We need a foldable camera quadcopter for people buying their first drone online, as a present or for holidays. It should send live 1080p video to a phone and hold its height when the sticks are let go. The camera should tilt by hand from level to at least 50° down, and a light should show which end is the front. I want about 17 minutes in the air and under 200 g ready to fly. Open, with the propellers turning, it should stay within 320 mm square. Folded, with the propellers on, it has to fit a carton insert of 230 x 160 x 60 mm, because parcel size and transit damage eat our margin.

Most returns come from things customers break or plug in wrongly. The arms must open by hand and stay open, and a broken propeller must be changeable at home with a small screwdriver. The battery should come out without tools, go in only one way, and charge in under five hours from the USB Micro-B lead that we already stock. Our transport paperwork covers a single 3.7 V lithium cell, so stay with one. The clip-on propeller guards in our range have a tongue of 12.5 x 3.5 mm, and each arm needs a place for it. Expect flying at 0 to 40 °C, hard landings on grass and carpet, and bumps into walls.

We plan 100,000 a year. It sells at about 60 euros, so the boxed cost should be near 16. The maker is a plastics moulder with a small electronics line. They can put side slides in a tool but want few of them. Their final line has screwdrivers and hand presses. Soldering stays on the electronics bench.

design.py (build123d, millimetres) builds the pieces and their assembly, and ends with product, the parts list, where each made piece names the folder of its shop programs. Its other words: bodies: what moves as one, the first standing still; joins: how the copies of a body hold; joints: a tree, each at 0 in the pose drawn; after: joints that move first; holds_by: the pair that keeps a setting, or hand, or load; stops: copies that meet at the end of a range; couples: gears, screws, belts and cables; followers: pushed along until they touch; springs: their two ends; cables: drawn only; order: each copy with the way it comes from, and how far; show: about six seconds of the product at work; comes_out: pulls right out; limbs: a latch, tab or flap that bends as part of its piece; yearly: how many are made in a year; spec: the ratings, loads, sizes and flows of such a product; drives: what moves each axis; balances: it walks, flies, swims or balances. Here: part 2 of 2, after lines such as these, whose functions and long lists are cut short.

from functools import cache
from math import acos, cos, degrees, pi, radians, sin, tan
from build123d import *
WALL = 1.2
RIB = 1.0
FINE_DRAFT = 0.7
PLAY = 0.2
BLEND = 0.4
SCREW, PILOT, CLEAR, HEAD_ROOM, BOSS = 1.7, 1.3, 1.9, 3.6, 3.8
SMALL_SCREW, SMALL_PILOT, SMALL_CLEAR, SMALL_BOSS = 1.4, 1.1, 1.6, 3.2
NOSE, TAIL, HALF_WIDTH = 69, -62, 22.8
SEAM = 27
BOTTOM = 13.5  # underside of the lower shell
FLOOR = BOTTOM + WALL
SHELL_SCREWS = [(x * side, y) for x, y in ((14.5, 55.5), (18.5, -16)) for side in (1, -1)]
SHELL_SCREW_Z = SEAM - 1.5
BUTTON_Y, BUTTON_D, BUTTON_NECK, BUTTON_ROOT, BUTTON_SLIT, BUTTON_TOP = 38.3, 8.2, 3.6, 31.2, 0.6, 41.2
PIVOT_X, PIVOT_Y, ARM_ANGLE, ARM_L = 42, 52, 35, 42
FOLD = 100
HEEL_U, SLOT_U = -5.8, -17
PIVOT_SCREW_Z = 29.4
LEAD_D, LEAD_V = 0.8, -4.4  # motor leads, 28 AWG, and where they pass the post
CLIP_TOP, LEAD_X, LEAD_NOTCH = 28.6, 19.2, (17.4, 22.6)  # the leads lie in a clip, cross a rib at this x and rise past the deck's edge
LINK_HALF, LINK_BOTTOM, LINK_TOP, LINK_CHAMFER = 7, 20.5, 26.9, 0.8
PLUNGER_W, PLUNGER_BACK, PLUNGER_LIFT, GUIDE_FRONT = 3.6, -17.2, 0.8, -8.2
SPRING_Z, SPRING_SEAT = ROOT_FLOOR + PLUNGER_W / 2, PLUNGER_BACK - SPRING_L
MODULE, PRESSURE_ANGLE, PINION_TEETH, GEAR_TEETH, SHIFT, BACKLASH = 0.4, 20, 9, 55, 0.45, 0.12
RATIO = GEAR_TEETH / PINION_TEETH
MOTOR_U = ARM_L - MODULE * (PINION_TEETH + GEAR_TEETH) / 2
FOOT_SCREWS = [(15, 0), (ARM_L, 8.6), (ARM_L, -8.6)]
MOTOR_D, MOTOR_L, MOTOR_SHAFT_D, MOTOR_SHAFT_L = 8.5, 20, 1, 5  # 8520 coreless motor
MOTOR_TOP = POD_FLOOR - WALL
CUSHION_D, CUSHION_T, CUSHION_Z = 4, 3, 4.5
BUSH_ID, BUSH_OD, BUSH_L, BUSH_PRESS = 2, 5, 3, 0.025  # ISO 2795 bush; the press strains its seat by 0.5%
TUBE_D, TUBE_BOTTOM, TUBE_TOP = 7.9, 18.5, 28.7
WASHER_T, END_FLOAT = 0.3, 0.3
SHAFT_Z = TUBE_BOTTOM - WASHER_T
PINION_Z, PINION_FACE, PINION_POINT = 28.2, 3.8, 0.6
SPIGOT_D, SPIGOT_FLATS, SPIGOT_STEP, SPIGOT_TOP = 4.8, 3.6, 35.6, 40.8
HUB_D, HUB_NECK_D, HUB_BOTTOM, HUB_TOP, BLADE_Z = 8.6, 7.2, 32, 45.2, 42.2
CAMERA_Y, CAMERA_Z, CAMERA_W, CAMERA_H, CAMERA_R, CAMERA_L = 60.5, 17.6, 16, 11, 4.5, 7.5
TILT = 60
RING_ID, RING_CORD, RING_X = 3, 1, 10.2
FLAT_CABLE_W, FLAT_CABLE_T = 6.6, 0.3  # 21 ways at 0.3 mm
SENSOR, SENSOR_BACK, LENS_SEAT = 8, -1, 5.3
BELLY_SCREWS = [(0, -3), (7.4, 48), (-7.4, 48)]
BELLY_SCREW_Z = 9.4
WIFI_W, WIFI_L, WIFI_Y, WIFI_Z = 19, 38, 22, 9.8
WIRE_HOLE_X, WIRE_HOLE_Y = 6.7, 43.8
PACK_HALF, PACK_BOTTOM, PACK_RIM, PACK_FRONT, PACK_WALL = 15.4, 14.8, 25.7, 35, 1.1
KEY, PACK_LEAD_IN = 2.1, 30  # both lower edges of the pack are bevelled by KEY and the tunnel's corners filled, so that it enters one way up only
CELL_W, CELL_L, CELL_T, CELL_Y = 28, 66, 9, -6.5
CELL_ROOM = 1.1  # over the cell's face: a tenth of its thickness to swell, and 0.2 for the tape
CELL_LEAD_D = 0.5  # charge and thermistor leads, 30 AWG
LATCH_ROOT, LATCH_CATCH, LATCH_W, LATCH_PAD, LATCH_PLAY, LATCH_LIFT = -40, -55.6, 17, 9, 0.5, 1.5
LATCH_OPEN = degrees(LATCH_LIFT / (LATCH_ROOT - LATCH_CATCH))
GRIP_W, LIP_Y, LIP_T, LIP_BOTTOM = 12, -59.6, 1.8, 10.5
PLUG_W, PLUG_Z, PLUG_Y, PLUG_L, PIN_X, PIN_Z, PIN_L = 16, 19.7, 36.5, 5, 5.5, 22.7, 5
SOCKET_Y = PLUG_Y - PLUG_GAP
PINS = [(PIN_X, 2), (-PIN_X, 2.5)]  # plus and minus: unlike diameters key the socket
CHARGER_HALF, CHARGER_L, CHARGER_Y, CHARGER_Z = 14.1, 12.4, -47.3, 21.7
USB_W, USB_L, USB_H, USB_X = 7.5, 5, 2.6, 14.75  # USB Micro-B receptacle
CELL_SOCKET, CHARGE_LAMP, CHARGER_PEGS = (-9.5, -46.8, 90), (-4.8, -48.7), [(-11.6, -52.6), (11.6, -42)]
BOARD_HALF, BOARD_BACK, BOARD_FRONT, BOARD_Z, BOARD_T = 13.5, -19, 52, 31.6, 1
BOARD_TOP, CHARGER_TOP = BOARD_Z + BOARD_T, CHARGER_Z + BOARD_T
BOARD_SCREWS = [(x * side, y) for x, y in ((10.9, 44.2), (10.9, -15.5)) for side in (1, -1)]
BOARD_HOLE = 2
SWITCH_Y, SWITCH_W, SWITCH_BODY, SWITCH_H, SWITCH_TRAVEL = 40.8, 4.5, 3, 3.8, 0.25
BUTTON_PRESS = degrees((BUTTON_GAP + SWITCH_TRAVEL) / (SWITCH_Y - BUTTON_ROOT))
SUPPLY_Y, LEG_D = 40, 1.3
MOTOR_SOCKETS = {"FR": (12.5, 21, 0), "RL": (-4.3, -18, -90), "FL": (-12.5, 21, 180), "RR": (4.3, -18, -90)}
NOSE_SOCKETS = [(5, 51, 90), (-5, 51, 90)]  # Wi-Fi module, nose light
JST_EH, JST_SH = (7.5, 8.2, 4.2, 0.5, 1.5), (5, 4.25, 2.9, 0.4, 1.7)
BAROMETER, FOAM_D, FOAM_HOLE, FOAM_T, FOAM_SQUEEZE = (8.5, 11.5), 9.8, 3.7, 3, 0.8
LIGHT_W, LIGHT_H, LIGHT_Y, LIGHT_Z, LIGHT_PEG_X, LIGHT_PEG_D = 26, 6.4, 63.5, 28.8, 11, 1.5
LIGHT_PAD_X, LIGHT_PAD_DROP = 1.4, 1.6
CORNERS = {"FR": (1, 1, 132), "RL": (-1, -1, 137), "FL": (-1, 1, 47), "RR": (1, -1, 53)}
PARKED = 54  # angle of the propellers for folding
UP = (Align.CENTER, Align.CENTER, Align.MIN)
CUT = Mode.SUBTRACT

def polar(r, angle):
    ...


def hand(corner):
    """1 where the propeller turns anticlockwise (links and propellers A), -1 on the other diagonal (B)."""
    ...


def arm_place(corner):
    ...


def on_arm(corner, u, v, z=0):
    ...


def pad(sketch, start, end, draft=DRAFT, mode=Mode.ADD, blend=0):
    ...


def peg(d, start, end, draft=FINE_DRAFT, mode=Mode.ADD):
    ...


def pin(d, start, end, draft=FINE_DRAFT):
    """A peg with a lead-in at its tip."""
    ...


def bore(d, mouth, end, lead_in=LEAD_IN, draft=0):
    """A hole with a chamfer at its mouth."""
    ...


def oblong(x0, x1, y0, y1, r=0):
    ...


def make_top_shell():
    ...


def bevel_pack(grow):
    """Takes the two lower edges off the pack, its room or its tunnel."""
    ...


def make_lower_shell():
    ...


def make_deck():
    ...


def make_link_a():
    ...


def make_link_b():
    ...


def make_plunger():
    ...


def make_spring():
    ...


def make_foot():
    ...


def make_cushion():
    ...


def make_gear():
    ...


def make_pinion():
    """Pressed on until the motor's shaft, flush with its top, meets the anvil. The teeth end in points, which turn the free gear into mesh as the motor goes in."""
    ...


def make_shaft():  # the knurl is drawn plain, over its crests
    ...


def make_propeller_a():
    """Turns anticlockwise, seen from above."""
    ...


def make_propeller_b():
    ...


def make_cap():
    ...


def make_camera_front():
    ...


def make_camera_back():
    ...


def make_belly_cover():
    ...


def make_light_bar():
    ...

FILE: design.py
def make_light_board():
    with BuildPart() as board:
        extrude(oblong(-LIGHT_W / 2, LIGHT_W / 2, -LIGHT_H / 2, LIGHT_H / 2), amount=BOARD_T)
        with GridLocations(2 * LIGHT_PEG_X, 0, 2, 1):
            Hole(LIGHT_PEG_D / 2)
    return board.part


def make_flight_board():
    with BuildPart() as board:
        extrude(oblong(-BOARD_HALF, BOARD_HALF, BOARD_BACK, BOARD_FRONT, 2), amount=BOARD_T)
        with Locations(*BOARD_SCREWS):
            Hole(BOARD_HOLE / 2)
        with Locations((PIN_X, SUPPLY_Y), (-PIN_X, SUPPLY_Y)):
            Hole(LEG_D / 2 + 0.1)
    return board.part


def make_charge_board():
    with BuildPart() as board:
        extrude(oblong(-CHARGER_HALF, CHARGER_HALF, CHARGER_Y - CHARGER_L / 2, CHARGER_Y + CHARGER_L / 2), amount=BOARD_T)
    return board.part


def make_barometer_pad():
    """A ring of open-cell foam. The barometer stands in its hole, clear of the tape."""
    with BuildPart() as foam:
        Cylinder(FOAM_D / 2, FOAM_T, align=UP)
        Hole(FOAM_HOLE / 2)
    return foam.part


# Battery pack

def pack_outline(inset):
    half, back = PACK_HALF - inset, TAIL + 0.3 + inset
    with BuildSketch() as outline:
        with BuildLine():
            end = ThreePointArc((-half, back + 2.7), (0, back), (half, back + 2.7))
            Polyline(end @ 1, (half, PACK_FRONT - inset), (-half, PACK_FRONT - inset), end @ 0)
        make_face()
        fillet(outline.vertices(), 1.6 - inset / 2)
    return outline.sketch


def socket_notches():
    """For the battery socket in the nose and the charge socket in the right side."""
    with BuildPart() as notches:
        pad(oblong(-PLUG_W / 2 - 0.15, PLUG_W / 2 + 0.15, PACK_FRONT - 2, PACK_FRONT + 1), PACK_RIM + 1, PLUG_Z, FINE_DRAFT)
        pad(oblong(PACK_HALF - 1.5, PACK_HALF + 1, CHARGER_Y - USB_W / 2 - 0.3, CHARGER_Y + USB_W / 2 + 0.3), PACK_RIM + 1, CHARGER_TOP - PLAY, FINE_DRAFT)
    return notches.part


def lead_in_plane(length, z, way):
    """The slope under (way -1) or over (way 1) the pack's nose."""
    across, up = polar(1, 90 - PACK_LEAD_IN)
    return Plane((0, PACK_FRONT - length, z), z_dir=(0, across, way * up))


@cache
def make_battery_tray():
    floor, nose = PACK_BOTTOM + PACK_WALL, lead_in_plane(2, PACK_BOTTOM, -1)
    with BuildPart() as room:
        pad(pack_outline(PACK_WALL), PACK_RIM, floor, FINE_DRAFT, blend=BLEND)
        bevel_pack(-RIB)
        split(bisect_by=nose.offset(-RIB), keep=Keep.BOTTOM)
        stops = [(CELL_Y + CELL_L / 2 + 0.8, floor + 5), (CELL_Y - CELL_L / 2 - 0.8, CHARGER_TOP), (CHARGER_Y - CHARGER_L / 2 - 0.8, CHARGER_TOP)]
        ledges = [(CHARGER_Y + end * (CHARGER_L / 2 - 1.9), CHARGER_Z) for end in (1, -1)]
        for y, top in stops + ledges:  # the cell and the charge board lie between the stops, the board on the ledges
            for side in (1, -1):
                pad(oblong(side * (LATCH_W / 2 + 2), side * PACK_HALF, y - 0.7, y + 0.7), floor, top, FINE_DRAFT, CUT)
    with BuildPart() as tray:
        pad(pack_outline(0), PACK_RIM, PACK_BOTTOM, FINE_DRAFT)
        bevel_pack(0)
        split(bisect_by=nose, keep=Keep.BOTTOM)
        add(room.part, mode=CUT)
        add(socket_notches(), mode=CUT)
        with BuildSketch(Plane.XY.offset(PACK_BOTTOM)):  # slit round the latch
            add(oblong(-LATCH_W / 2 - 0.9, LATCH_W / 2 + 0.9, LATCH_CATCH - 0.9, LATCH_ROOT))
            add(oblong(-LATCH_W / 2, LATCH_W / 2, LATCH_CATCH, LATCH_ROOT), mode=CUT)
        extrude(amount=PACK_WALL, mode=CUT)
        with BuildSketch(Plane.YZ.offset(GRIP_W / 2), Plane.YZ.offset(-LATCH_W / 2)):  # a catch on each side: square behind, a ramp in front
            Polygon((LATCH_CATCH, PACK_BOTTOM), (LATCH_CATCH, BOTTOM + 0.2), (LATCH_CATCH + 3, BOTTOM + 0.2), (LATCH_CATCH + LATCH_PAD, PACK_BOTTOM), align=None)
        extrude(amount=(LATCH_W - GRIP_W) / 2)
        for y in range(0, LATCH_PAD - 1, 2):  # ribs for the fingertip between them
            pad(oblong(-GRIP_W / 2, GRIP_W / 2, LATCH_CATCH + y, LATCH_CATCH + y + RIB), PACK_BOTTOM, BOTTOM + 0.2, 0)
        pad(oblong(-GRIP_W / 2, GRIP_W / 2, LIP_Y - LIP_T / 2, LIP_Y + LIP_T / 2, 0.7), PACK_BOTTOM, LIP_BOTTOM, 2, blend=BLEND)  # the same fingertip draws the pack out by this lip
    return tray.part


def make_battery_lid():
    top = PACK_RIM + PACK_WALL
    with BuildPart() as lid:
        pad(pack_outline(0), PACK_RIM, top, 10)
        split(bisect_by=lead_in_plane(1.2, top, 1), keep=Keep.BOTTOM)
        pad(pack_outline(PACK_WALL + 0.05), PACK_RIM, PACK_RIM - 0.7, 0)
        pad(pack_outline(PACK_WALL + RIB), PACK_RIM, PACK_RIM - 0.7, 0, CUT)
        pad(oblong(-PLUG_W / 2 - 2, PLUG_W / 2 + 2, PACK_FRONT - 4, PACK_FRONT), PACK_RIM, PACK_RIM - 0.7, 0, CUT)
        pad(oblong(USB_X - USB_L, PACK_HALF, CHARGER_Y - USB_W / 2 - 0.4, CHARGER_Y + USB_W / 2 + 0.4), PACK_RIM, PACK_RIM - 0.7, 0, CUT)
        pad(oblong(-PACK_HALF, 0, CELL_Y - CELL_L / 2 - 3, CELL_Y + CELL_L / 2 + 3), PACK_RIM, PACK_RIM - 0.7, 0, CUT)  # way for the charge leads along the cell's edge
        pad(oblong(1 - CELL_W / 2, CELL_W / 2 - 1, CELL_Y - CELL_L / 2 - 0.3, CELL_Y + CELL_L / 2 + 0.3),
            PACK_RIM, PACK_BOTTOM + PACK_WALL + CELL_T + CELL_ROOM, 0, CUT)  # thinner over the cell, which may swell
        pad(oblong(-3, 3, LATCH_CATCH, LATCH_CATCH + WALL), PACK_RIM, PACK_BOTTOM + PACK_WALL + LATCH_LIFT, FINE_DRAFT)  # stops a thumb from breaking the latch
        with Locations(*CHARGER_PEGS):  # keep the charge board on its ribs
            peg(1.6, PACK_RIM, CHARGER_TOP)
        with Locations(CHARGE_LAMP):
            peg(1.5, top, PACK_RIM, 0, CUT)
    return lid.part


# Bought parts, drawn by their outside

def make_cell():
    with BuildPart() as cell:
        Box(CELL_W, CELL_L, CELL_T, align=UP)
        fillet(cell.edges().filter_by(Axis.Y), 2)
    return cell.part


def make_battery_socket():
    with BuildPart() as socket:
        pad(oblong(-PLUG_W / 2, PLUG_W / 2, SOCKET_Y - 6, SOCKET_Y), PLUG_Z, PACK_RIM, 0)
        for y0, y1 in ((PACK_FRONT + 0.02, SOCKET_Y), (PACK_FRONT - PACK_WALL - 1.1, PACK_FRONT - PACK_WALL - 0.1)):
            pad(oblong(-PLUG_W / 2 - 1.5, PLUG_W / 2 + 1.5, y0, y1), PLUG_Z, PACK_RIM, 0)
        for x, d in PINS:
            with Locations(Plane((x, SOCKET_Y, PIN_Z), z_dir=(0, -1, 0))):
                bore(d, 0, PIN_L, 0.4)
    return socket.part


def make_battery_plug():
    """Its two legs are soldered into the flight board; the flanges straddle the tunnel's end wall, which backs it if the pins bind."""
    with BuildPart() as plug:
        pad(oblong(-PLUG_W / 2, PLUG_W / 2, PLUG_Y, PLUG_Y + PLUG_L), PLUG_Z, BOARD_Z, 0)
        with BuildSketch(Plane.YZ):
            for outer, inner, way in ((PLUG_Y, PLUG_Y + 1, 1), (PLUG_Y + 3.7, PLUG_Y + 2.7, -1)):
                Polygon((outer, PLUG_Z), (inner - way * 0.6, PLUG_Z), (inner, PLUG_Z + 1), (inner, SEAM), (outer, SEAM), align=None)
        extrude(amount=PLUG_W / 2 + 1.5, both=True)
        for x, d in PINS:
            with Locations(Plane((x, PLUG_Y, PIN_Z), z_dir=(0, -1, 0))):
                pin(d, 0, PIN_L, 0)
            with Locations((x, SUPPLY_Y)):
                pin(LEG_D, BOARD_Z, BOARD_TOP + 1, 0)
    return plug.part


def make_charge_socket():
    """Its mouth is at x = 0."""
    with BuildPart() as socket:
        pad(oblong(-USB_L, 0, -USB_W / 2, USB_W / 2), 0, USB_H, 0)
        chamfer(socket.edges().filter_by(Axis.X).group_by(Axis.Z)[0], 0.8)
        with BuildSketch(Plane.YZ):
            with Locations((0, USB_H / 2)):
                Rectangle(6.9, 1.85)
            chamfer(vertices().group_by(Axis.Y)[0], 0.7)
            with Locations((0, USB_H / 2 + 0.3)):
                Rectangle(5, 0.6, mode=CUT)
        extrude(amount=-3.5, mode=CUT)
    return socket.part


def make_motor():
    with BuildPart() as can:
        peg(MOTOR_D, 0, -MOTOR_L, 0)
        chamfer(can.edges().filter_by(GeomType.CIRCLE), 0.25)
        peg(2.6, 0, 0.6, 0)
        peg(MOTOR_SHAFT_D + 0.02, 0.6, 2 - MOTOR_L, 0, CUT)
    return can.part


def make_motor_shaft():
    with BuildPart() as shaft:
        peg(MOTOR_SHAFT_D, 2.05 - MOTOR_L, MOTOR_SHAFT_L, 0)
        with BuildSketch(Plane.XY.offset(MOTOR_SHAFT_L - 0.3)):  # straight knurl for the pinion
            Polygon(*[polar(MOTOR_SHAFT_D / 2 + (0.04 if k % 2 else -0.04), 22.5 * k) for k in range(16)], align=None)
        extrude(amount=-3)
    return shaft.part


def make_camera_module():
    with BuildPart() as module:
        pad(oblong(-SENSOR / 2, SENSOR / 2, -SENSOR / 2, SENSOR / 2, 0.5), SENSOR_BACK, 2, 0)
        peg(6.5, 2, LENS_SEAT, 0)
        peg(3.2, LENS_SEAT, CAMERA_L - 0.9, 0)
        fillet(module.edges().sort_by(Axis.Z)[-1], 0.8)
    return module.part


def make_wifi_module():
    with BuildPart() as module:
        pad(oblong(-WIFI_W / 2, WIFI_W / 2, -WIFI_L / 2, WIFI_L / 2, 1), 0, 0.8, 0)
        pad(oblong(-7, 7, -10, 5), 0.8, 2.6, 0)  # screening can over the video chip
        pad(oblong(-8, -4.8, 7.5, 10), 0.8, 1.6, 0)  # 40 MHz crystal
        pad(oblong(4, 7, 7.5, 10.5), 0.8, 2, 0)  # regulator
        pad(oblong(-FLAT_CABLE_W / 2 - 0.6, FLAT_CABLE_W / 2 + 0.6, WIFI_L / 2 - 4, WIFI_L / 2), 0.8, 2, 0)  # flat cable socket
        pad(oblong(WIRE_HOLE_X - 2.4, WIRE_HOLE_X + 2.4, WIFI_L / 2 - 4.6, WIFI_L / 2 - 0.6), 0.8, 3.2, 0)  # supply socket
        pad(oblong(-4, 4, -WIFI_L / 2 + 1, -WIFI_L / 2 + 3), 0.8, 2, 0)  # chip aerial
    return module.part


def make_switch():
    with BuildPart() as switch:
        Box(SWITCH_W, SWITCH_W, SWITCH_BODY, align=UP)
        peg(2.55, SWITCH_BODY, 1.5, 0, CUT)
    return switch.part


def make_switch_plunger():
    with BuildPart() as plunger:
        peg(2.5, 1.5 + SWITCH_TRAVEL, SWITCH_H, 0)
    return plunger.part


def make_socket(width, depth, height, wall, _):
    """Side entry, with its mouth at x = 0 and a keyway in its roof."""
    with BuildPart() as socket:
        pad(oblong(-depth, 0, -width / 2, width / 2), 0, height, 0)
        pad(oblong(-0.7 * depth, 0, wall - width / 2, width / 2 - wall), wall, height - wall, 0, CUT)
        pad(oblong(-0.5 * depth, 0, -0.6, 0.6), height - wall, height, 0, CUT)
    return socket.part


def make_plug(width, depth, height, wall, outside):
    grip = width / 2 - wall + 0.02
    with BuildPart() as plug:
        pad(oblong(-0.7 * depth, 0, -grip, grip), wall, height - wall, 0)
        pad(oblong(0, outside, -width / 2, width / 2), wall / 2, height - wall / 2, 0)
        pad(oblong(-0.45 * depth, 0, -0.5, 0.5), height - wall, height - wall / 2, 0)
    return plug.part


def make_bush():
    with BuildPart() as bush:
        Cylinder(BUSH_OD / 2, BUSH_L, align=UP)
        Hole(BUSH_ID / 2)
        chamfer(bush.edges().filter_by(GeomType.CIRCLE), 0.15)
    return bush.part


def make_washer():
    with BuildPart() as washer:
        Cylinder(2.5, WASHER_T, align=UP)
        Hole(1.1)
    return washer.part


def make_friction_ring():
    with BuildPart() as ring:
        Torus((RING_ID + RING_CORD) / 2, RING_CORD / 2)
    return ring.part


def make_screw(d, length):
    head, height = 1.9 * d, 0.83 * d
    with BuildPart() as screw:
        with BuildSketch(Plane.XZ):
            Polygon((0, -length), (0.15, -length), (d / 2, 0.8 * d - length), (d / 2, 0), (head / 2, 0), (head / 2, 0.58 * height), (0.35 * head, height), (0, height), align=None)
        revolve(axis=Axis.Z)
        with BuildSketch(Plane.XY.offset(height)):
            Rectangle(d, 0.25 * d)
            Rectangle(0.25 * d, d)
        extrude(amount=-0.6 * height, mode=CUT)
    return screw.part


# Places

def rotor_place(corner):
    return Location(on_arm(corner, ARM_L, 0), CORNERS[corner][2])


def socket_place(x, y, facing, z=BOARD_TOP):
    return Location((x, y, z), facing)


def pinion_place(corner):
    """Turned so that its teeth mesh with the gear's."""
    toward_motor = hand(corner) * ARM_ANGLE + (0 if CORNERS[corner][0] < 0 else 180)
    return Location(on_arm(corner, MOTOR_U, 0, PINION_Z), toward_motor + 180 + 180 / PINION_TEETH + (toward_motor - CORNERS[corner][2]) * RATIO)


A, B = list(CORNERS)[:2], list(CORNERS)[2:]
FROM_BELOW = Rot(180, 0, 0)
CAMERA = Location((0, CAMERA_Y, CAMERA_Z), (-90, 0, 0))

if __name__ == "__main__":
    motor, motor_shaft, cushion, bush, washer, shaft, cap, ring = (make_motor(), make_motor_shaft(), make_cushion(), make_bush(), make_washer(),
                                                                    make_shaft(), make_cap(), make_friction_ring())
    link_b, propeller_b, plunger, spring = make_link_b(), make_propeller_b(), make_plunger(), make_spring()
    short_screw, screw, long_screw, small_screw = make_screw(SCREW, 5), make_screw(SCREW, 6), make_screw(SCREW, 7), make_screw(SMALL_SCREW, 5)
    assembly = Compound(children=[
        Location() * make_lower_shell(),  # Lower shell-1
        Location() * make_deck(),  # Deck-1
        Location() * make_top_shell(),  # Top shell-1
        Location() * make_belly_cover(),  # Belly cover-1
        Location((0, NOSE - 0.1, SEAM), (90, 0, 0)) * make_light_bar(),  # Light bar-1
        Location((0, LIGHT_Y - BOARD_T, LIGHT_Z), (-90, 0, 0)) * make_light_board(),  # Light board-1
        Location((0, 0, BOARD_Z)) * make_flight_board(),  # Flight board-1
        Location((*BAROMETER, BOARD_TOP)) * make_barometer_pad(),  # Barometer pad-1
        Location((0, SWITCH_Y, BOARD_TOP)) * make_switch(),  # Power switch-1
        Location((0, SWITCH_Y, BOARD_TOP)) * make_switch_plunger(),  # Switch plunger-1
        *[socket_place(*at) * make_socket(*JST_EH) for at in MOTOR_SOCKETS.values()],  # Motor socket
        *[socket_place(*at) * make_plug(*JST_EH) for at in MOTOR_SOCKETS.values()],  # Motor plug
        *[socket_place(*at) * make_socket(*JST_SH) for at in NOSE_SOCKETS],  # Nose socket
        *[socket_place(*at) * make_plug(*JST_SH) for at in NOSE_SOCKETS],  # Nose plug
        Location((0, WIFI_Y, WIFI_Z)) * make_wifi_module(),  # Wi-Fi module-1
        Location() * make_battery_plug(),  # Battery plug-1
        Location() * make_battery_tray(),  # Battery tray-1
        Location() * make_battery_lid(),  # Battery lid-1
        Location() * make_battery_socket(),  # Battery socket-1
        Location((0, CELL_Y, PACK_BOTTOM + PACK_WALL)) * make_cell(),  # Cell-1
        Location((0, 0, CHARGER_Z)) * make_charge_board(),  # Charge board-1
        socket_place(USB_X, CHARGER_Y, 0, CHARGER_TOP) * make_charge_socket(),  # Charge socket-1
        socket_place(*CELL_SOCKET, CHARGER_TOP) * make_socket(*JST_SH),  # Cell socket-1
        socket_place(*CELL_SOCKET, CHARGER_TOP) * make_plug(*JST_SH),  # Cell plug-1
        CAMERA * make_camera_front(),  # Camera front-1
        CAMERA * make_camera_back(),  # Camera back-1
        CAMERA * make_camera_module(),  # Camera module-1
        *[Location((side * RING_X, CAMERA_Y, CAMERA_Z), (0, 90, 0)) * ring for side in (1, -1)],  # Friction ring
        *[arm_place(c) * make_link_a() for c in A],  # Link A
        *[arm_place(c) * link_b for c in B],  # Link B
        *[arm_place(c) * plunger for c in CORNERS],  # Detent plunger
        *[arm_place(c) * Location((PLUNGER_BACK, 0, SPRING_Z), (0, -90, 0)) * spring for c in CORNERS],  # Detent spring
        *[arm_place(c) * make_foot() for c in CORNERS],  # Foot
        *[Location(on_arm(c, MOTOR_U, 0, CUSHION_Z)) * cushion for c in CORNERS],  # Motor cushion
        *[Location(on_arm(c, MOTOR_U, 0, MOTOR_TOP)) * motor for c in A],  # Motor A
        *[Location(on_arm(c, MOTOR_U, 0, MOTOR_TOP)) * motor for c in B],  # Motor B
        *[Location(on_arm(c, MOTOR_U, 0, MOTOR_TOP)) * motor_shaft for c in A],  # Motor shaft A
        *[Location(on_arm(c, MOTOR_U, 0, MOTOR_TOP)) * motor_shaft for c in B],  # Motor shaft B
        *[pinion_place(c) * make_pinion() for c in CORNERS],  # Pinion
        *[Location(on_arm(c, ARM_L, 0, z)) * bush for z in (TUBE_TOP - BUSH_L, TUBE_BOTTOM) for c in CORNERS],  # Bush
        *[Location(on_arm(c, ARM_L, 0, SHAFT_Z)) * washer for c in CORNERS],  # Thrust washer
        *[Location(on_arm(c, ARM_L, 0, SHAFT_Z)) * shaft for c in CORNERS],  # Rotor shaft
        *[rotor_place(c) * make_gear() for c in CORNERS],  # Gear
        *[rotor_place(c) * make_propeller_a() for c in A],  # Propeller A
        *[rotor_place(c) * propeller_b for c in B],  # Propeller B
        *[Location(on_arm(c, ARM_L, 0, HUB_TOP)) * cap for c in CORNERS],  # Cap
        *[Location(on_arm(c, ARM_L, 0, SPIGOT_TOP + WALL)) * screw for c in CORNERS],  # Propeller screw
        *[Location(on_arm(c, 0, 0, PIVOT_SCREW_Z)) * long_screw for c in CORNERS],  # Pivot screw
        *[Location(on_arm(c, u, v, LINK_BOTTOM)) * FROM_BELOW * small_screw for c in CORNERS for u, v in FOOT_SCREWS],  # Foot screw
        *[Location((x, y, BOARD_TOP)) * short_screw for x, y in BOARD_SCREWS],  # Board screw
        *[Location((x, y, SHELL_SCREW_Z)) * FROM_BELOW * screw for x, y in SHELL_SCREWS],  # Shell screw
        *[Location((x, y, BELLY_SCREW_Z)) * FROM_BELOW * short_screw for x, y in BELLY_SCREWS],  # Belly screw
    ])


def copy_of(name, corner):
    """The copy of a piece at that corner; handed pieces are A or B."""
    n = list(CORNERS).index(corner)
    if name in ("Link", "Motor", "Motor shaft", "Propeller"):
        return f"{name} {'AB'[n // 2]}-{n % 2 + 1}"
    return f"{name}-{n + 1}"


def copies(name, count, first=1):
    return [f"{name}-{n}" for n in range(first, first + count)]


def bushes(corner):
    return copies("Bush", 8)[list(CORNERS).index(corner)::len(CORNERS)]


def foot_screws(corner):
    return copies("Foot screw", len(FOOT_SCREWS), 1 + len(FOOT_SCREWS) * list(CORNERS).index(corner))


def cable(d, colour, stations):
    """stations: (body, point) along its way."""
    points = [Vector(p) for _, p in stations]
    legs = [(b - a).normalized() for a, b in zip(points, points[1:])]
    ways = [(a + b).normalized() for a, b in zip(legs[:1] + legs, legs + legs[-1:])]
    return {"d": d, "finish": f"{colour} plastic", "through": [[body, tuple(p), tuple(w)] for (body, _), p, w in zip(stations, points, ways)]}


def fixed(*points):
    return [("body", p) for p in points]


def motor_lead(corner, side):
    """From the motor's end cap up the foot, along the link, out of its keyhole and round the post, where folding slackens it, through the clip,
    down the lower root and up past the deck's edge to its socket. It is laid in from above with its plug on, and hangs outside while the deck is fitted."""
    sx, sy, _ = CORNERS[corner]
    apart = 0.55 * LEAD_D * side
    r, v = apart - LEAD_V, LEAD_V - apart
    in_link = [(MOTOR_U + 1.2, 2.8 * side, MOTOR_TOP - MOTOR_L), (MOTOR_U + 0.6, 2.8 * side, 5.3), (MOTOR_U - 1.5, 2.6 * side, 4.2), (MOTOR_U - 3.7, 2.4 * side, 5.3),
               (MOTOR_U - 4.3, 2.1 * side, 7.5), (MOTOR_U - 5, 0.9 * side, 14), (MOTOR_U - 5.05, apart, 20.6), (MOTOR_U - 5.7, apart, 22.5), (MOTOR_U - 8.2, apart + 0.6, 23.8),
               (15, 3.4 + apart, 23.8), (8.5, 3.2 + apart, 23.8), (r + 1.1, 1.4, 24.2), (r + 0.5, -0.5, 25.9), (r - 0.1, -1.8, 27.5)]
    in_root = [(0, v, 28), (-8, v, 27.8), (SLOT_U + 2, v, 27.5), (-21, v - 0.2, 26.4), (-27, v - 0.6, 25.6)]
    x, y, _ = MOTOR_SOCKETS[corner]
    x, z, outside, pole = abs(x), BOARD_TOP + JST_EH[2] / 2, JST_EH[4], 1.25 * side * sy  # red and white go to pin 1
    across, notch = LEAD_X + apart, LEAD_NOTCH[1]
    rise = [(across, sy * (notch + 5), 25.4), (across, sy * (notch + 1.5), 25.6), (across - 0.2, sy * (notch - 1.4), 27.6), (across - 0.6, sy * (notch - 1.8), 30.4)]
    if sy > 0:
        to_plug = [(across - 1.2, y + pole / 2, 33.2), (x + outside + 1.6, y + pole, z), (x + outside, y + pole, z)]
    else:
        to_plug = [(16.5, -23 - apart, 32.6), (12, -26 - apart, 33.4), (x + 2.4, -25.6 - apart, 34.2 + apart), (x + pole, y - outside - 2.5, z), (x + pole, y - outside, z)]
    colour = {(1, 1): "red", (1, -1): "blue", (-1, 1): "black", (-1, -1): "white"}[hand(corner), side]
    return cable(LEAD_D, colour, [(f"arm {corner}", on_arm(corner, *p)) for p in in_link]
                 + fixed(*[on_arm(corner, *p) for p in in_root], *[(sx * x, y, z) for x, y, z in rise + to_plug]))


def wifi_lead(k, colour):
    """From its plug round the flight board's front edge, down behind the camera's bay in a loop that lets the belly cover come off, and through the floor."""
    (x, y, _), z, end = NOSE_SOCKETS[0], BOARD_TOP + JST_SH[2] / 2, WIRE_HOLE_X + 0.8 * k
    x, y = x + k, y + JST_SH[4]
    return cable(0.6, colour, fixed((x, y, z), (x, y + 1.8, z - 0.2), (x, y + 3.8, BOARD_Z - 0.5), (x + 0.5, y + 1, SEAM + 0.5), (end, 49, SEAM - 1.3),
                                    (end, 45.5, 25), (end, 43.8, 22.9), (end, 45.5, 20.9), (end, 48.2, 20.4), (end, 49.9, 18.5), (end, 48.2, 16.6), (end, 45.6, 16.2), (end, WIRE_HOLE_Y, FLOOR - 0.4),
                                    (end, WIRE_HOLE_Y - 1.4, WIFI_Z + 2.3), (end, WIFI_Y + WIFI_L / 2 - 0.6, WIFI_Z + 2)))


def camera_lead(side):
    """An edge or the middle of the flat cable, which bends flatwise only: out through the housing's slot, down between the level stops and on to the Wi-Fi module,
    with a loop that the tilt draws out."""
    x, z = side * (FLAT_CABLE_W - FLAT_CABLE_T) / 2, CAMERA_Z - 2.3
    way = [(53.8, 13.2), (55.7, 11.7), (55.9, 10.1), (54, 9.6), (51.8, 10.6), (50.2, 12.8), (48.4, 12.6), (46.8, 10), (44.5, 9.8), (42.6, 11), (WIFI_Y + WIFI_L / 2, WIFI_Z + 1.4)]
    return cable(FLAT_CABLE_T, "orange", [("camera", (x, CAMERA_Y + SENSOR_BACK, z)), ("camera", (x, CAMERA_Y - 5.2, z)), *fixed(*[(x, *p) for p in way])])


def charge_lead(k, colour):
    """From the cell's protection board back to the charge board, in the corner over the cell's left edge: the room over its face stays free for it to swell."""
    (x, y, _), z, front, back = CELL_SOCKET, CHARGER_TOP + JST_SH[2] / 2, CELL_Y + CELL_L / 2, CELL_Y - CELL_L / 2
    edge, over = PACK_WALL - PACK_HALF + CELL_LEAD_D * (0.6 + max(k, 0)), PACK_RIM - CELL_LEAD_D * (0.6 - min(k, 0))
    x, y = x + k, y + JST_SH[4]

    def between(share, at):
        """So far from the corner toward the lead's pole."""
        return edge + share * (x - edge), at, over + share * (z - over)

    bend = [between((1 + along) / 2, front + out * (x - edge) / 2) for along, out in (polar(1, angle) for angle in range(0, 181, 30))]
    to_plug = [between((1 - cos(radians(angle))) / 2, back + (y - back) * angle / 180) for angle in range(0, 181, 30)]
    return cable(CELL_LEAD_D, colour, [("battery", p) for p in (*bend, between(0, front - 1), between(0, back + 1), *to_plug)])


def light_lead(k, colour):
    (x, y, _), z = NOSE_SOCKETS[1], BOARD_TOP + JST_SH[2] / 2
    end, low = k * LIGHT_PAD_X, LIGHT_Z - LIGHT_PAD_DROP
    x, y = x + k / 2 + 0.5, y + JST_SH[4]
    return cable(0.6, colour, fixed((x, y, z), (x, y + 2, z - 0.3), (end, LIGHT_Y - 4, low + 0.6), (end, LIGHT_Y - BOARD_T, low)))


def arm_steps(c):
    return [{"put": [copy_of("Link", c)]},
            {"put": bushes(c)[:1], "from": [0, 0, 1], "travel": 12},
            {"put": bushes(c)[1:], "from": [0, 0, -1], "travel": 10},
            {"put": [copy_of("Thrust washer", c)], "from": [0, 0, -1], "travel": 15},
            {"put": [copy_of("Rotor shaft", c)], "from": [0, 0, -1], "travel": 30},
            {"put": [copy_of("Gear", c)], "from": [0, 0, 1], "travel": 12},
            {"put": [f"@motor {c}"], "from": [0, 0, -1], "travel": 20},
            {"put": [f"@foot {c}"], "from": [0, 0, -1], "travel": 25},
            {"put": foot_screws(c), "from": [0, 0, -1], "travel": 25}]


def inboard(corner):
    return tuple(Vector(on_arm(corner, 0, 0)) - Vector(on_arm(corner, 1, 0)))


def propellers_parked(*folded):
    """Rotor angles that lay the blades side by side, so that the links can fold; folded names the corners whose link is in."""
    return {f"rotor {c}": hand(c) * ((PARKED if sx > 0 else 180 - PARKED) - angle) + (FOLD if c in folded else 0) for c, (sx, _, angle) in CORNERS.items()}


SHELL = "#4a474b plastic"
MOTOR_NAME = "brushed coreless motor 8520, 3.7 V 8.5 W, 15000 rpm/V, 1 mm shaft with knurled end, {} with 28 AWG leads"
SWITCH_NAME = "tactile switch 4.5 x 4.5 x 3.8, 12 V 50 mA, 1.8 N"
SOCKETS, PLUGS = ([*copies(f"Motor {part}", 4), *copies(f"Nose {part}", 2)] for part in ("socket", "plug"))

product = {
    "name": "Folding camera quadcopter",
    "yearly": 100000,
    "pieces": {
        "Lower shell": {"folder": "lower_shell", "material": "ABS", "finish": SHELL},
        "Deck": {"folder": "deck", "material": "ABS", "finish": SHELL},
        "Top shell": {"folder": "top_shell", "material": "ABS", "finish": SHELL},
        "Belly cover": {"folder": "belly_cover", "material": "ABS", "finish": SHELL},
        "Light bar": {"folder": "light_bar", "material": "PC", "finish": "#5565c8 plastic"},
        "Light board": {"folder": "light_board", "material": "FR4"},
        "Flight board": {"folder": "flight_board", "material": "FR4"},
        "Charge board": {"folder": "charge_board", "material": "FR4"},
        "Barometer pad": {"folder": "barometer_pad", "material": "foam", "finish": "black foam"},
        "Battery tray": {"folder": "battery_tray", "material": "ABS", "finish": SHELL},
        "Battery lid": {"folder": "battery_lid", "material": "ABS", "finish": SHELL},
        "Camera front": {"folder": "camera_front", "material": "ABS", "finish": SHELL},
        "Camera back": {"folder": "camera_back", "material": "ABS", "finish": SHELL},
        "Link A": {"folder": "link_a", "material": "ABS", "finish": SHELL},
        "Link B": {"folder": "link_b", "material": "ABS", "finish": SHELL},
        "Detent plunger": {"folder": "plunger", "material": "acetal (POM)", "finish": "black plastic"},
        "Detent spring": {"folder": "spring", "material": "spring steel", "finish": "steel"},
        "Foot": {"folder": "foot", "material": "ABS", "finish": SHELL},
        "Motor cushion": {"folder": "cushion", "material": "rubber", "finish": "black rubber"},
        "Pinion": {"folder": "pinion", "material": "PA6", "finish": "black plastic"},
        "Gear": {"folder": "gear", "material": "acetal (POM)", "finish": "#201a1c plastic"},
        "Rotor shaft": {"folder": "shaft", "material": "stainless steel 420", "finish": "stainless steel"},
        "Propeller A": {"folder": "propeller_a", "material": "PP", "finish": SHELL},
        "Propeller B": {"folder": "propeller_b", "material": "PP", "finish": SHELL},
        "Cap": {"folder": "cap", "material": "ABS", "finish": "chrome"},
        "Motor A": {"bought": MOTOR_NAME.format("clockwise"), "material": "steel", "finish": "nickel", "grams": 5.4},
        "Motor shaft A": {"bought": MOTOR_NAME.format("clockwise"), "material": "steel", "finish": "steel", "grams": 0.14},
        "Motor B": {"bought": MOTOR_NAME.format("anticlockwise"), "material": "steel", "finish": "nickel", "grams": 5.4},
        "Motor shaft B": {"bought": MOTOR_NAME.format("anticlockwise"), "material": "steel", "finish": "steel", "grams": 0.14},
        "Cell": {"bought": "lithium polymer cell 902866, 3.7 V 1600 mAh 15 C, with protection board and thermistor", "finish": "aluminium", "grams": 33},
        "Battery socket": {"bought": "battery socket, keyed, 2 poles 15 A", "material": "PA6", "finish": "black plastic", "grams": 1},
        "Battery plug": {"bought": "battery plug for boards, right-angled, keyed, 2 poles 15 A", "material": "PA6", "finish": "black plastic", "grams": 1.8},
        "Camera module": {"bought": "camera module 1080p, 8 x 8 mm, with lens and 21-way 0.3 mm flat cable, 6.6 mm wide", "finish": "black plastic", "grams": 0.8},

        "Wi-Fi module": {"bought": "Wi-Fi video module 2.4 GHz, 3.7 V 0.7 W, with aerial", "material": "FR4", "finish": "green plastic", "grams": 4},
        "Power switch": {"bought": SWITCH_NAME, "finish": "steel", "grams": 0.15},
        "Switch plunger": {"bought": SWITCH_NAME, "finish": "black plastic", "grams": 0.02},
        "Motor socket": {"bought": "JST EH socket S2B-EH, 2 poles 3 A", "material": "PA6", "finish": "white plastic"},
        "Motor plug": {"bought": "JST EH plug EHR-2, 2 poles 3 A", "material": "PA6", "finish": "white plastic"},
        "Nose socket": {"bought": "JST SH socket SM03B-SRSS-TB, 3 poles", "material": "PA6", "finish": "white plastic"},
        "Nose plug": {"bought": "JST SH plug SHR-03V-S, 3 poles", "material": "PA6", "finish": "white plastic"},
        "Cell socket": {"bought": "JST SH socket SM03B-SRSS-TB, 3 poles", "material": "PA6", "finish": "white plastic"},
        "Cell plug": {"bought": "JST SH plug SHR-03V-S, 3 poles", "material": "PA6", "finish": "white plastic"},
        "Charge socket": {"bought": "USB Micro-B socket Molex 105017-0001, 5 V 1.8 A", "finish": "nickel", "grams": 0.25},
        "Bush": {"bought": "sintered bronze bush ISO 2795, 2 x 5 x 3, sized and filled with synthetic oil", "material": "sintered bronze", "finish": "bronze"},
        "Friction ring": {"bought": "ORING 3x1"},
        "Thrust washer": {"bought": "ISO7089 M2"},
        "Propeller screw": {"bought": "TAPPING 1.7x6"},
        "Pivot screw": {"bought": "TAPPING 1.7x7", "finish": "nickel"},
        "Foot screw": {"bought": "TAPPING 1.4x5"},
        "Board screw": {"bought": "TAPPING 1.7x5"},
        "Shell screw": {"bought": "TAPPING 1.7x6"},
        "Belly screw": {"bought": "TAPPING 1.7x5"},
    },
    "bodies": {
        "body": ["Lower shell-1"],
        "camera": ["Camera front-1", "Camera back-1", "Camera module-1", *copies("Friction ring", 2)],
        "battery": ["Battery tray-1", "Battery lid-1", "Battery socket-1", "Cell-1", "Charge board-1", "Charge socket-1", "Cell socket-1", "Cell plug-1"],
        "plunger": ["Switch plunger-1"],
        **{f"detent {c}": [copy_of("Detent plunger", c)] for c in CORNERS},
        **{f"arm {c}": [*(copy_of(n, c) for n in ("Link", "Foot", "Motor", "Motor cushion")), *bushes(c), *foot_screws(c)] for c in CORNERS},
        # The washer floats on the shaft; the rotor is drawn as thrust holds it, and sinks by its end float at rest
        **{f"rotor {c}": [copy_of(n, c) for n in ("Gear", "Rotor shaft", "Thrust washer", "Propeller", "Propeller screw", "Cap")] for c in CORNERS},
        **{f"armature {c}": [copy_of("Motor shaft", c), copy_of("Pinion", c)] for c in CORNERS},
    },
    "joins": [
        ["Light board-1", "Light bar-1", "glue"],  # hot melt on the two pegs
        ["Power switch-1", "Flight board-1", "solder"],
        *[[socket, "Flight board-1", "solder"] for socket in (*SOCKETS, "Battery plug-1")],
        *[[socket, "Charge board-1", "solder"] for socket in ("Charge socket-1", "Cell socket-1")],
        *[[plug, socket, "press"] for plug, socket in (*zip(PLUGS, SOCKETS), ("Cell plug-1", "Cell socket-1"))],  # keyed plugs, held by their contacts and a friction catch
        # Module, cell and motor cushions stick on with double-sided tape, the pad with a ring of it round the barometer
        ["Barometer pad-1", "Flight board-1", "glue"],
        ["Wi-Fi module-1", "Belly cover-1", "glue"],
        ["Cell-1", "Battery tray-1", "glue"],
        ["Battery lid-1", "Battery tray-1", "weld"],  # ultrasonic; drawn as welded, without the ridge that melts
        ["Camera back-1", "Camera front-1", "glue"],
        ["Camera module-1", "Camera front-1", "glue"],
        *[[bush, copy_of("Link", c), "press"] for c in CORNERS for bush in bushes(c)],
        # The bushes are also shut in between gear and washer, the cushion keeps the motor on its seat and from turning, and the beads on the cap's ribs click into the hub's groove
        *[[copy_of(a, c), copy_of(b, c), how] for c in CORNERS for a, b, how in (
            ("Motor", "Link", "press"), ("Pinion", "Motor shaft", "press"), ("Rotor shaft", "Gear", "press"), ("Cap", "Propeller", "press"), ("Motor cushion", "Foot", "glue"))],
    ],
    "joints": [
        *[{"name": f"fold {c}", "type": "hinge", "on": "body", "moves": f"arm {c}", "at": on_arm(c, 0, 0, LINK_TOP - 3), "axis": [0, 0, -hand(c)],
           "range": [0, FOLD], "after": propellers_parked(c), "holds_by": [copy_of("Detent plunger", c), copy_of("Link", c)]} for c in CORNERS],
        *[{"name": f"detent {c}", "type": "slide", "on": "body", "moves": f"detent {c}", "at": on_arm(c, PLUNGER_BACK, 0, SPRING_Z), "axis": inboard(c),
           "range": [0, PLUNGER_LIFT]} for c in CORNERS],
        *[{"name": f"rotor {c}", "type": "hinge", "on": f"arm {c}", "moves": f"rotor {c}", "at": on_arm(c, ARM_L, 0, TUBE_TOP - 1), "axis": [0, 0, hand(c)]} for c in CORNERS],
        *[{"name": f"motor {c}", "type": "hinge", "on": f"arm {c}", "moves": f"armature {c}", "at": on_arm(c, MOTOR_U, 0, MOTOR_TOP - 2), "axis": [0, 0, hand(c)]} for c in CORNERS],
        {"name": "camera tilt", "type": "hinge", "on": "body", "moves": "camera", "at": [0, CAMERA_Y, CAMERA_Z], "axis": [-1, 0, 0], "range": [0, TILT],
         "holds_by": ["Friction ring-1", "Lower shell-1"]},  # both rings, squeezed between lower shell and belly cover
        {"name": "battery", "type": "slide", "on": "body", "moves": "battery", "at": [0, 0, PIN_Z], "axis": [0, -1, 0], "range": [0, 100],
         "comes_out": True, "after": {"latch": LATCH_OPEN}, "holds_by": ["latch", "Lower shell-1"]},
        {"name": "switch", "type": "slide", "on": "body", "moves": "plunger", "at": [0, SWITCH_Y, BOARD_TOP + SWITCH_BODY], "axis": [0, 0, -1], "range": [0, SWITCH_TRAVEL]},
    ],
    "limbs": [
        {"name": "latch", "of": "Battery tray-1", "box": [[-LATCH_W / 2 - 0.4, LATCH_CATCH - 0.4, BOTTOM], [LATCH_W / 2 + 0.4, LATCH_ROOT, PACK_BOTTOM + 2]],
         "at": [0, LATCH_ROOT, PACK_BOTTOM + PACK_WALL / 2], "axis": [-1, 0, 0], "range": [0, LATCH_OPEN]},
        # Only the tab inside the keyhole slit bends; its box also takes in corners of the fixed shell
        {"name": "button", "of": "Top shell-1", "box": [[-BUTTON_D / 2 - 0.2, BUTTON_ROOT, BOARD_TOP], [BUTTON_D / 2 + 0.2, BUTTON_Y + BUTTON_D / 2 + 0.2, BUTTON_TOP + 2]],
         "at": [0, BUTTON_ROOT, BUTTON_TOP], "axis": [-1, 0, 0], "range": [0, BUTTON_PRESS]},
    ],
    "followers": [
        *[{"joint": f"detent {c}", "between": [copy_of("Detent plunger", c), copy_of("Link", c)], "toward": -1} for c in CORNERS],
        {"joint": "switch", "between": ["Switch plunger-1", "button"], "toward": -1},
    ],
    "springs": [{"copy": copy_of("Detent spring", c), "from": ["body", on_arm(c, SPRING_SEAT, 0, SPRING_Z)],
                 "to": [f"detent {c}", on_arm(c, PLUNGER_BACK, 0, SPRING_Z)]} for c in CORNERS],
    "stops": [
        *[{"joint": f"fold {c}", "at": at, "between": [copy_of("Link", c), "Lower shell-1"]} for c in CORNERS for at in (0, FOLD)],
        {"joint": "camera tilt", "at": 0, "between": ["Camera back-1", "Belly cover-1"]},
        {"joint": "camera tilt", "at": TILT, "between": ["Camera back-1", "Lower shell-1"]},
        {"joint": "battery", "at": 0, "between": ["Battery tray-1", "Lower shell-1"]},
    ],
    "couples": [{"follows": f"motor {c}", "drive": f"rotor {c}", "ratio": -RATIO, "between": [copy_of("Pinion", c), copy_of("Gear", c)]} for c in CORNERS],
    # In hover a rotor turns at 5,400 rpm with 4.3 mN m and lifts 0.43 N, and its motor takes 1.4 A; the mesh passes 90%.
    # Full throttle gives 6,400 rpm and 0.6 N at 3.7 V, 1.4 times the weight's share, and 7,100 rpm, 7.5 mN m and 0.75 N with 2.3 A on a full cell.
    # The peak is what a motor gives at the controller's limit of 3 A, while it speeds up.
    "drives": [{"joint": f"rotor {c}", "by": [copy_of("Motor", c), copy_of("Motor shaft", c)], "rated": 0.005, "peak": 0.0095, "speed": 42000, "brake": False} for c in CORNERS],
    "balances": True,
    # Rails: battery, 3.7 V from the cell, 4.8 A in hover, 10 A at full throttle and 12.3 A at most, through the socket to the plug, which stands in J7 and J8 of the flight board;
    #   logic, 3.0 V 60 mA from U5, for controller U1, inertial sensor U2, barometer U3 and radio U4; switched battery, 0.3 A through Q5.
    # Motors FR, RL, FL, RR: low-side transistors Q1 to Q4 with diodes D1 to D4, sockets J1 to J4, two leads each. A stalled motor (0.57 ohm) would take 7.4 A:
    #   U1 reads each one's current on its shunt, R13 to R16, holds it to the plug's 3 A, and cuts all four if one stays there for 0.3 s.
    # Wi-Fi module: switched rail, ground and one control wire from J5. Nose light: switched rail from J6, its return through Q7, by which U1 blinks it.
    # Charging, outside the craft: 5 V 0.5 A from the pack's USB socket through its charger; plus, minus and the cell's thermistor come to that by three leads.
    # Camera: supply and video go through the flat cable from the Wi-Fi module; its edges and its middle are drawn
    # Power switch: input of U1. There is no brake, encoder, fan or stop button: U1 cuts the motors, and pulling the battery isolates all.
    "cables": [
        *[motor_lead(c, side) for c in CORNERS for side in (1, -1)],
        charge_lead(1, "red"), charge_lead(0, "black"), charge_lead(-1, "white"),
        *[cable(1.5, colour, [("battery", (side * PIN_X, y, PIN_Z)) for y in (CELL_Y + CELL_L / 2, SOCKET_Y - 6)]) for side, colour in ((1, "red"), (-1, "black"))],
        wifi_lead(1, "red"), wifi_lead(0, "black"), wifi_lead(-1, "yellow"),
        light_lead(1, "red"), light_lead(-1, "black"),
        *[camera_lead(k) for k in (-1, 0, 1)],
    ],
    "order": [
        *[{"group": f"foot {c}", "steps": [{"put": [copy_of("Foot", c)]}, {"put": [copy_of("Motor cushion", c)], "from": [0, 0, 1], "travel": 25}]} for c in CORNERS],
        *[{"group": f"motor {c}", "steps": [{"put": [copy_of("Motor", c), copy_of("Motor shaft", c)]}, {"put": [copy_of("Pinion", c)], "from": [0, 0, 1], "travel": 10}]} for c in CORNERS],
        *[{"group": f"arm {c}", "steps": arm_steps(c)} for c in CORNERS],
        *[{"group": f"detent {c}", "steps": [{"put": [copy_of("Detent plunger", c)]}, {"put": [copy_of("Detent spring", c)], "from": inboard(c), "travel": 6}]} for c in CORNERS],
        {"group": "camera", "steps": [
            {"put": ["Camera front-1"]},
            {"put": ["Camera module-1"], "from": [0, -1, 0], "travel": 12},
            {"put": ["Camera back-1"], "from": [0, -1, 0], "travel": 10},
            {"put": ["Friction ring-1"], "from": [1, 0, 0], "travel": 5},
            {"put": ["Friction ring-2"], "from": [-1, 0, 0], "travel": 5}]},
        {"group": "flight board", "steps": [
            {"put": ["Flight board-1"]},
            {"put": ["Power switch-1", "Switch plunger-1"], "from": [0, 0, 1], "travel": 8},
            {"put": SOCKETS, "from": [0, 0, 1], "travel": 8},
            {"put": ["Battery plug-1"], "from": [0, 0, -1], "travel": 8},
            {"put": ["Barometer pad-1"], "from": [0, 0, 1], "travel": 8}]},
        {"group": "charger", "steps": [
            {"put": ["Charge board-1"]},
            {"put": ["Charge socket-1", "Cell socket-1"], "from": [0, 0, 1], "travel": 8},
            {"put": ["Cell plug-1"], "from": [0, 1, 0], "travel": 6}]},
        {"group": "nose light", "steps": [{"put": ["Light bar-1"]}, {"put": ["Light board-1"], "from": [0, -1, 0], "travel": 6}]},
        {"group": "belly", "steps": [{"put": ["Belly cover-1"]}, {"put": ["Wi-Fi module-1"], "from": [0, 0, 1], "travel": 12}]},
        {"group": "battery", "steps": [
            {"put": ["Battery tray-1"]},
            {"put": ["Cell-1", "Battery socket-1"], "from": [0, 0, 1], "travel": 15},
            {"put": ["@charger"], "from": [0, 0, 1], "travel": 10},
            {"put": ["Battery lid-1"], "from": [0, 0, 1], "travel": 10}]},
        {"put": ["Lower shell-1"]},
        *[{"put": [f"@arm {c}"], "from": [0, 0, 1], "travel": 30} for c in CORNERS],
        *[{"put": [f"@detent {c}"], "from": [0, 0, 1], "travel": 12} for c in CORNERS],
        {"put": ["Deck-1"], "from": [0, 0, 1], "travel": 25},
        {"put": copies("Pivot screw", 4), "from": [0, 0, 1], "travel": 20},
        {"put": ["@flight board"], "from": [0, 0, 1], "travel": 20},
        {"put": copies("Board screw", 4), "from": [0, 0, 1], "travel": 15},
        *[{"put": [plug], "from": [round(v) for v in (*polar(1, facing), 0)], "travel": 6} for plug, (_, _, facing) in zip(PLUGS, [*MOTOR_SOCKETS.values(), *NOSE_SOCKETS])],
        {"put": ["@nose light"], "from": [0, 0, 1], "travel": 20},
        {"put": ["Top shell-1"], "from": [0, 0, 1], "travel": 20},
        {"put": copies("Shell screw", 4), "from": [0, 0, -1], "travel": 35},
        {"put": ["@camera"], "from": [0, 0, -1], "travel": 25},
        {"put": ["@belly"], "from": [0, 0, -1], "travel": 20},
        {"put": copies("Belly screw", 3), "from": [0, 0, -1], "travel": 15},
        {"put": [copy_of("Propeller", c) for c in CORNERS], "from": [0, 0, 1], "travel": 15},
        {"put": copies("Propeller screw", 4), "from": [0, 0, 1], "travel": 12},
        {"put": copies("Cap", 4), "from": [0, 0, 1], "travel": 8},
        {"put": ["@battery"], "from": [0, -1, 0], "travel": 105},
    ],
    "show": [
        {"move": propellers_parked(), "seconds": 0.3},
        {"move": {**propellers_parked(*CORNERS), **{f"fold {c}": FOLD for c in CORNERS}}, "seconds": 1.1},
        {"move": {**propellers_parked(), **{f"fold {c}": 0 for c in CORNERS}}, "seconds": 1.1},
        {"move": {"button": BUTTON_PRESS}, "seconds": 0.2},
        {"move": {"button": 0}, "light": True, "seconds": 0.2},
        {"move": {**{f"rotor {c}": 1440 for c in CORNERS}, "camera tilt": TILT}, "seconds": 1.7, "steady": True},
        {"move": {**{f"rotor {c}": 2880 for c in CORNERS}, "camera tilt": 0}, "seconds": 1.6, "steady": True},
    ],
    "spec": {"grams": 167, "volts": 3.7, "watts": 18, "run_hours": 0.28},
}
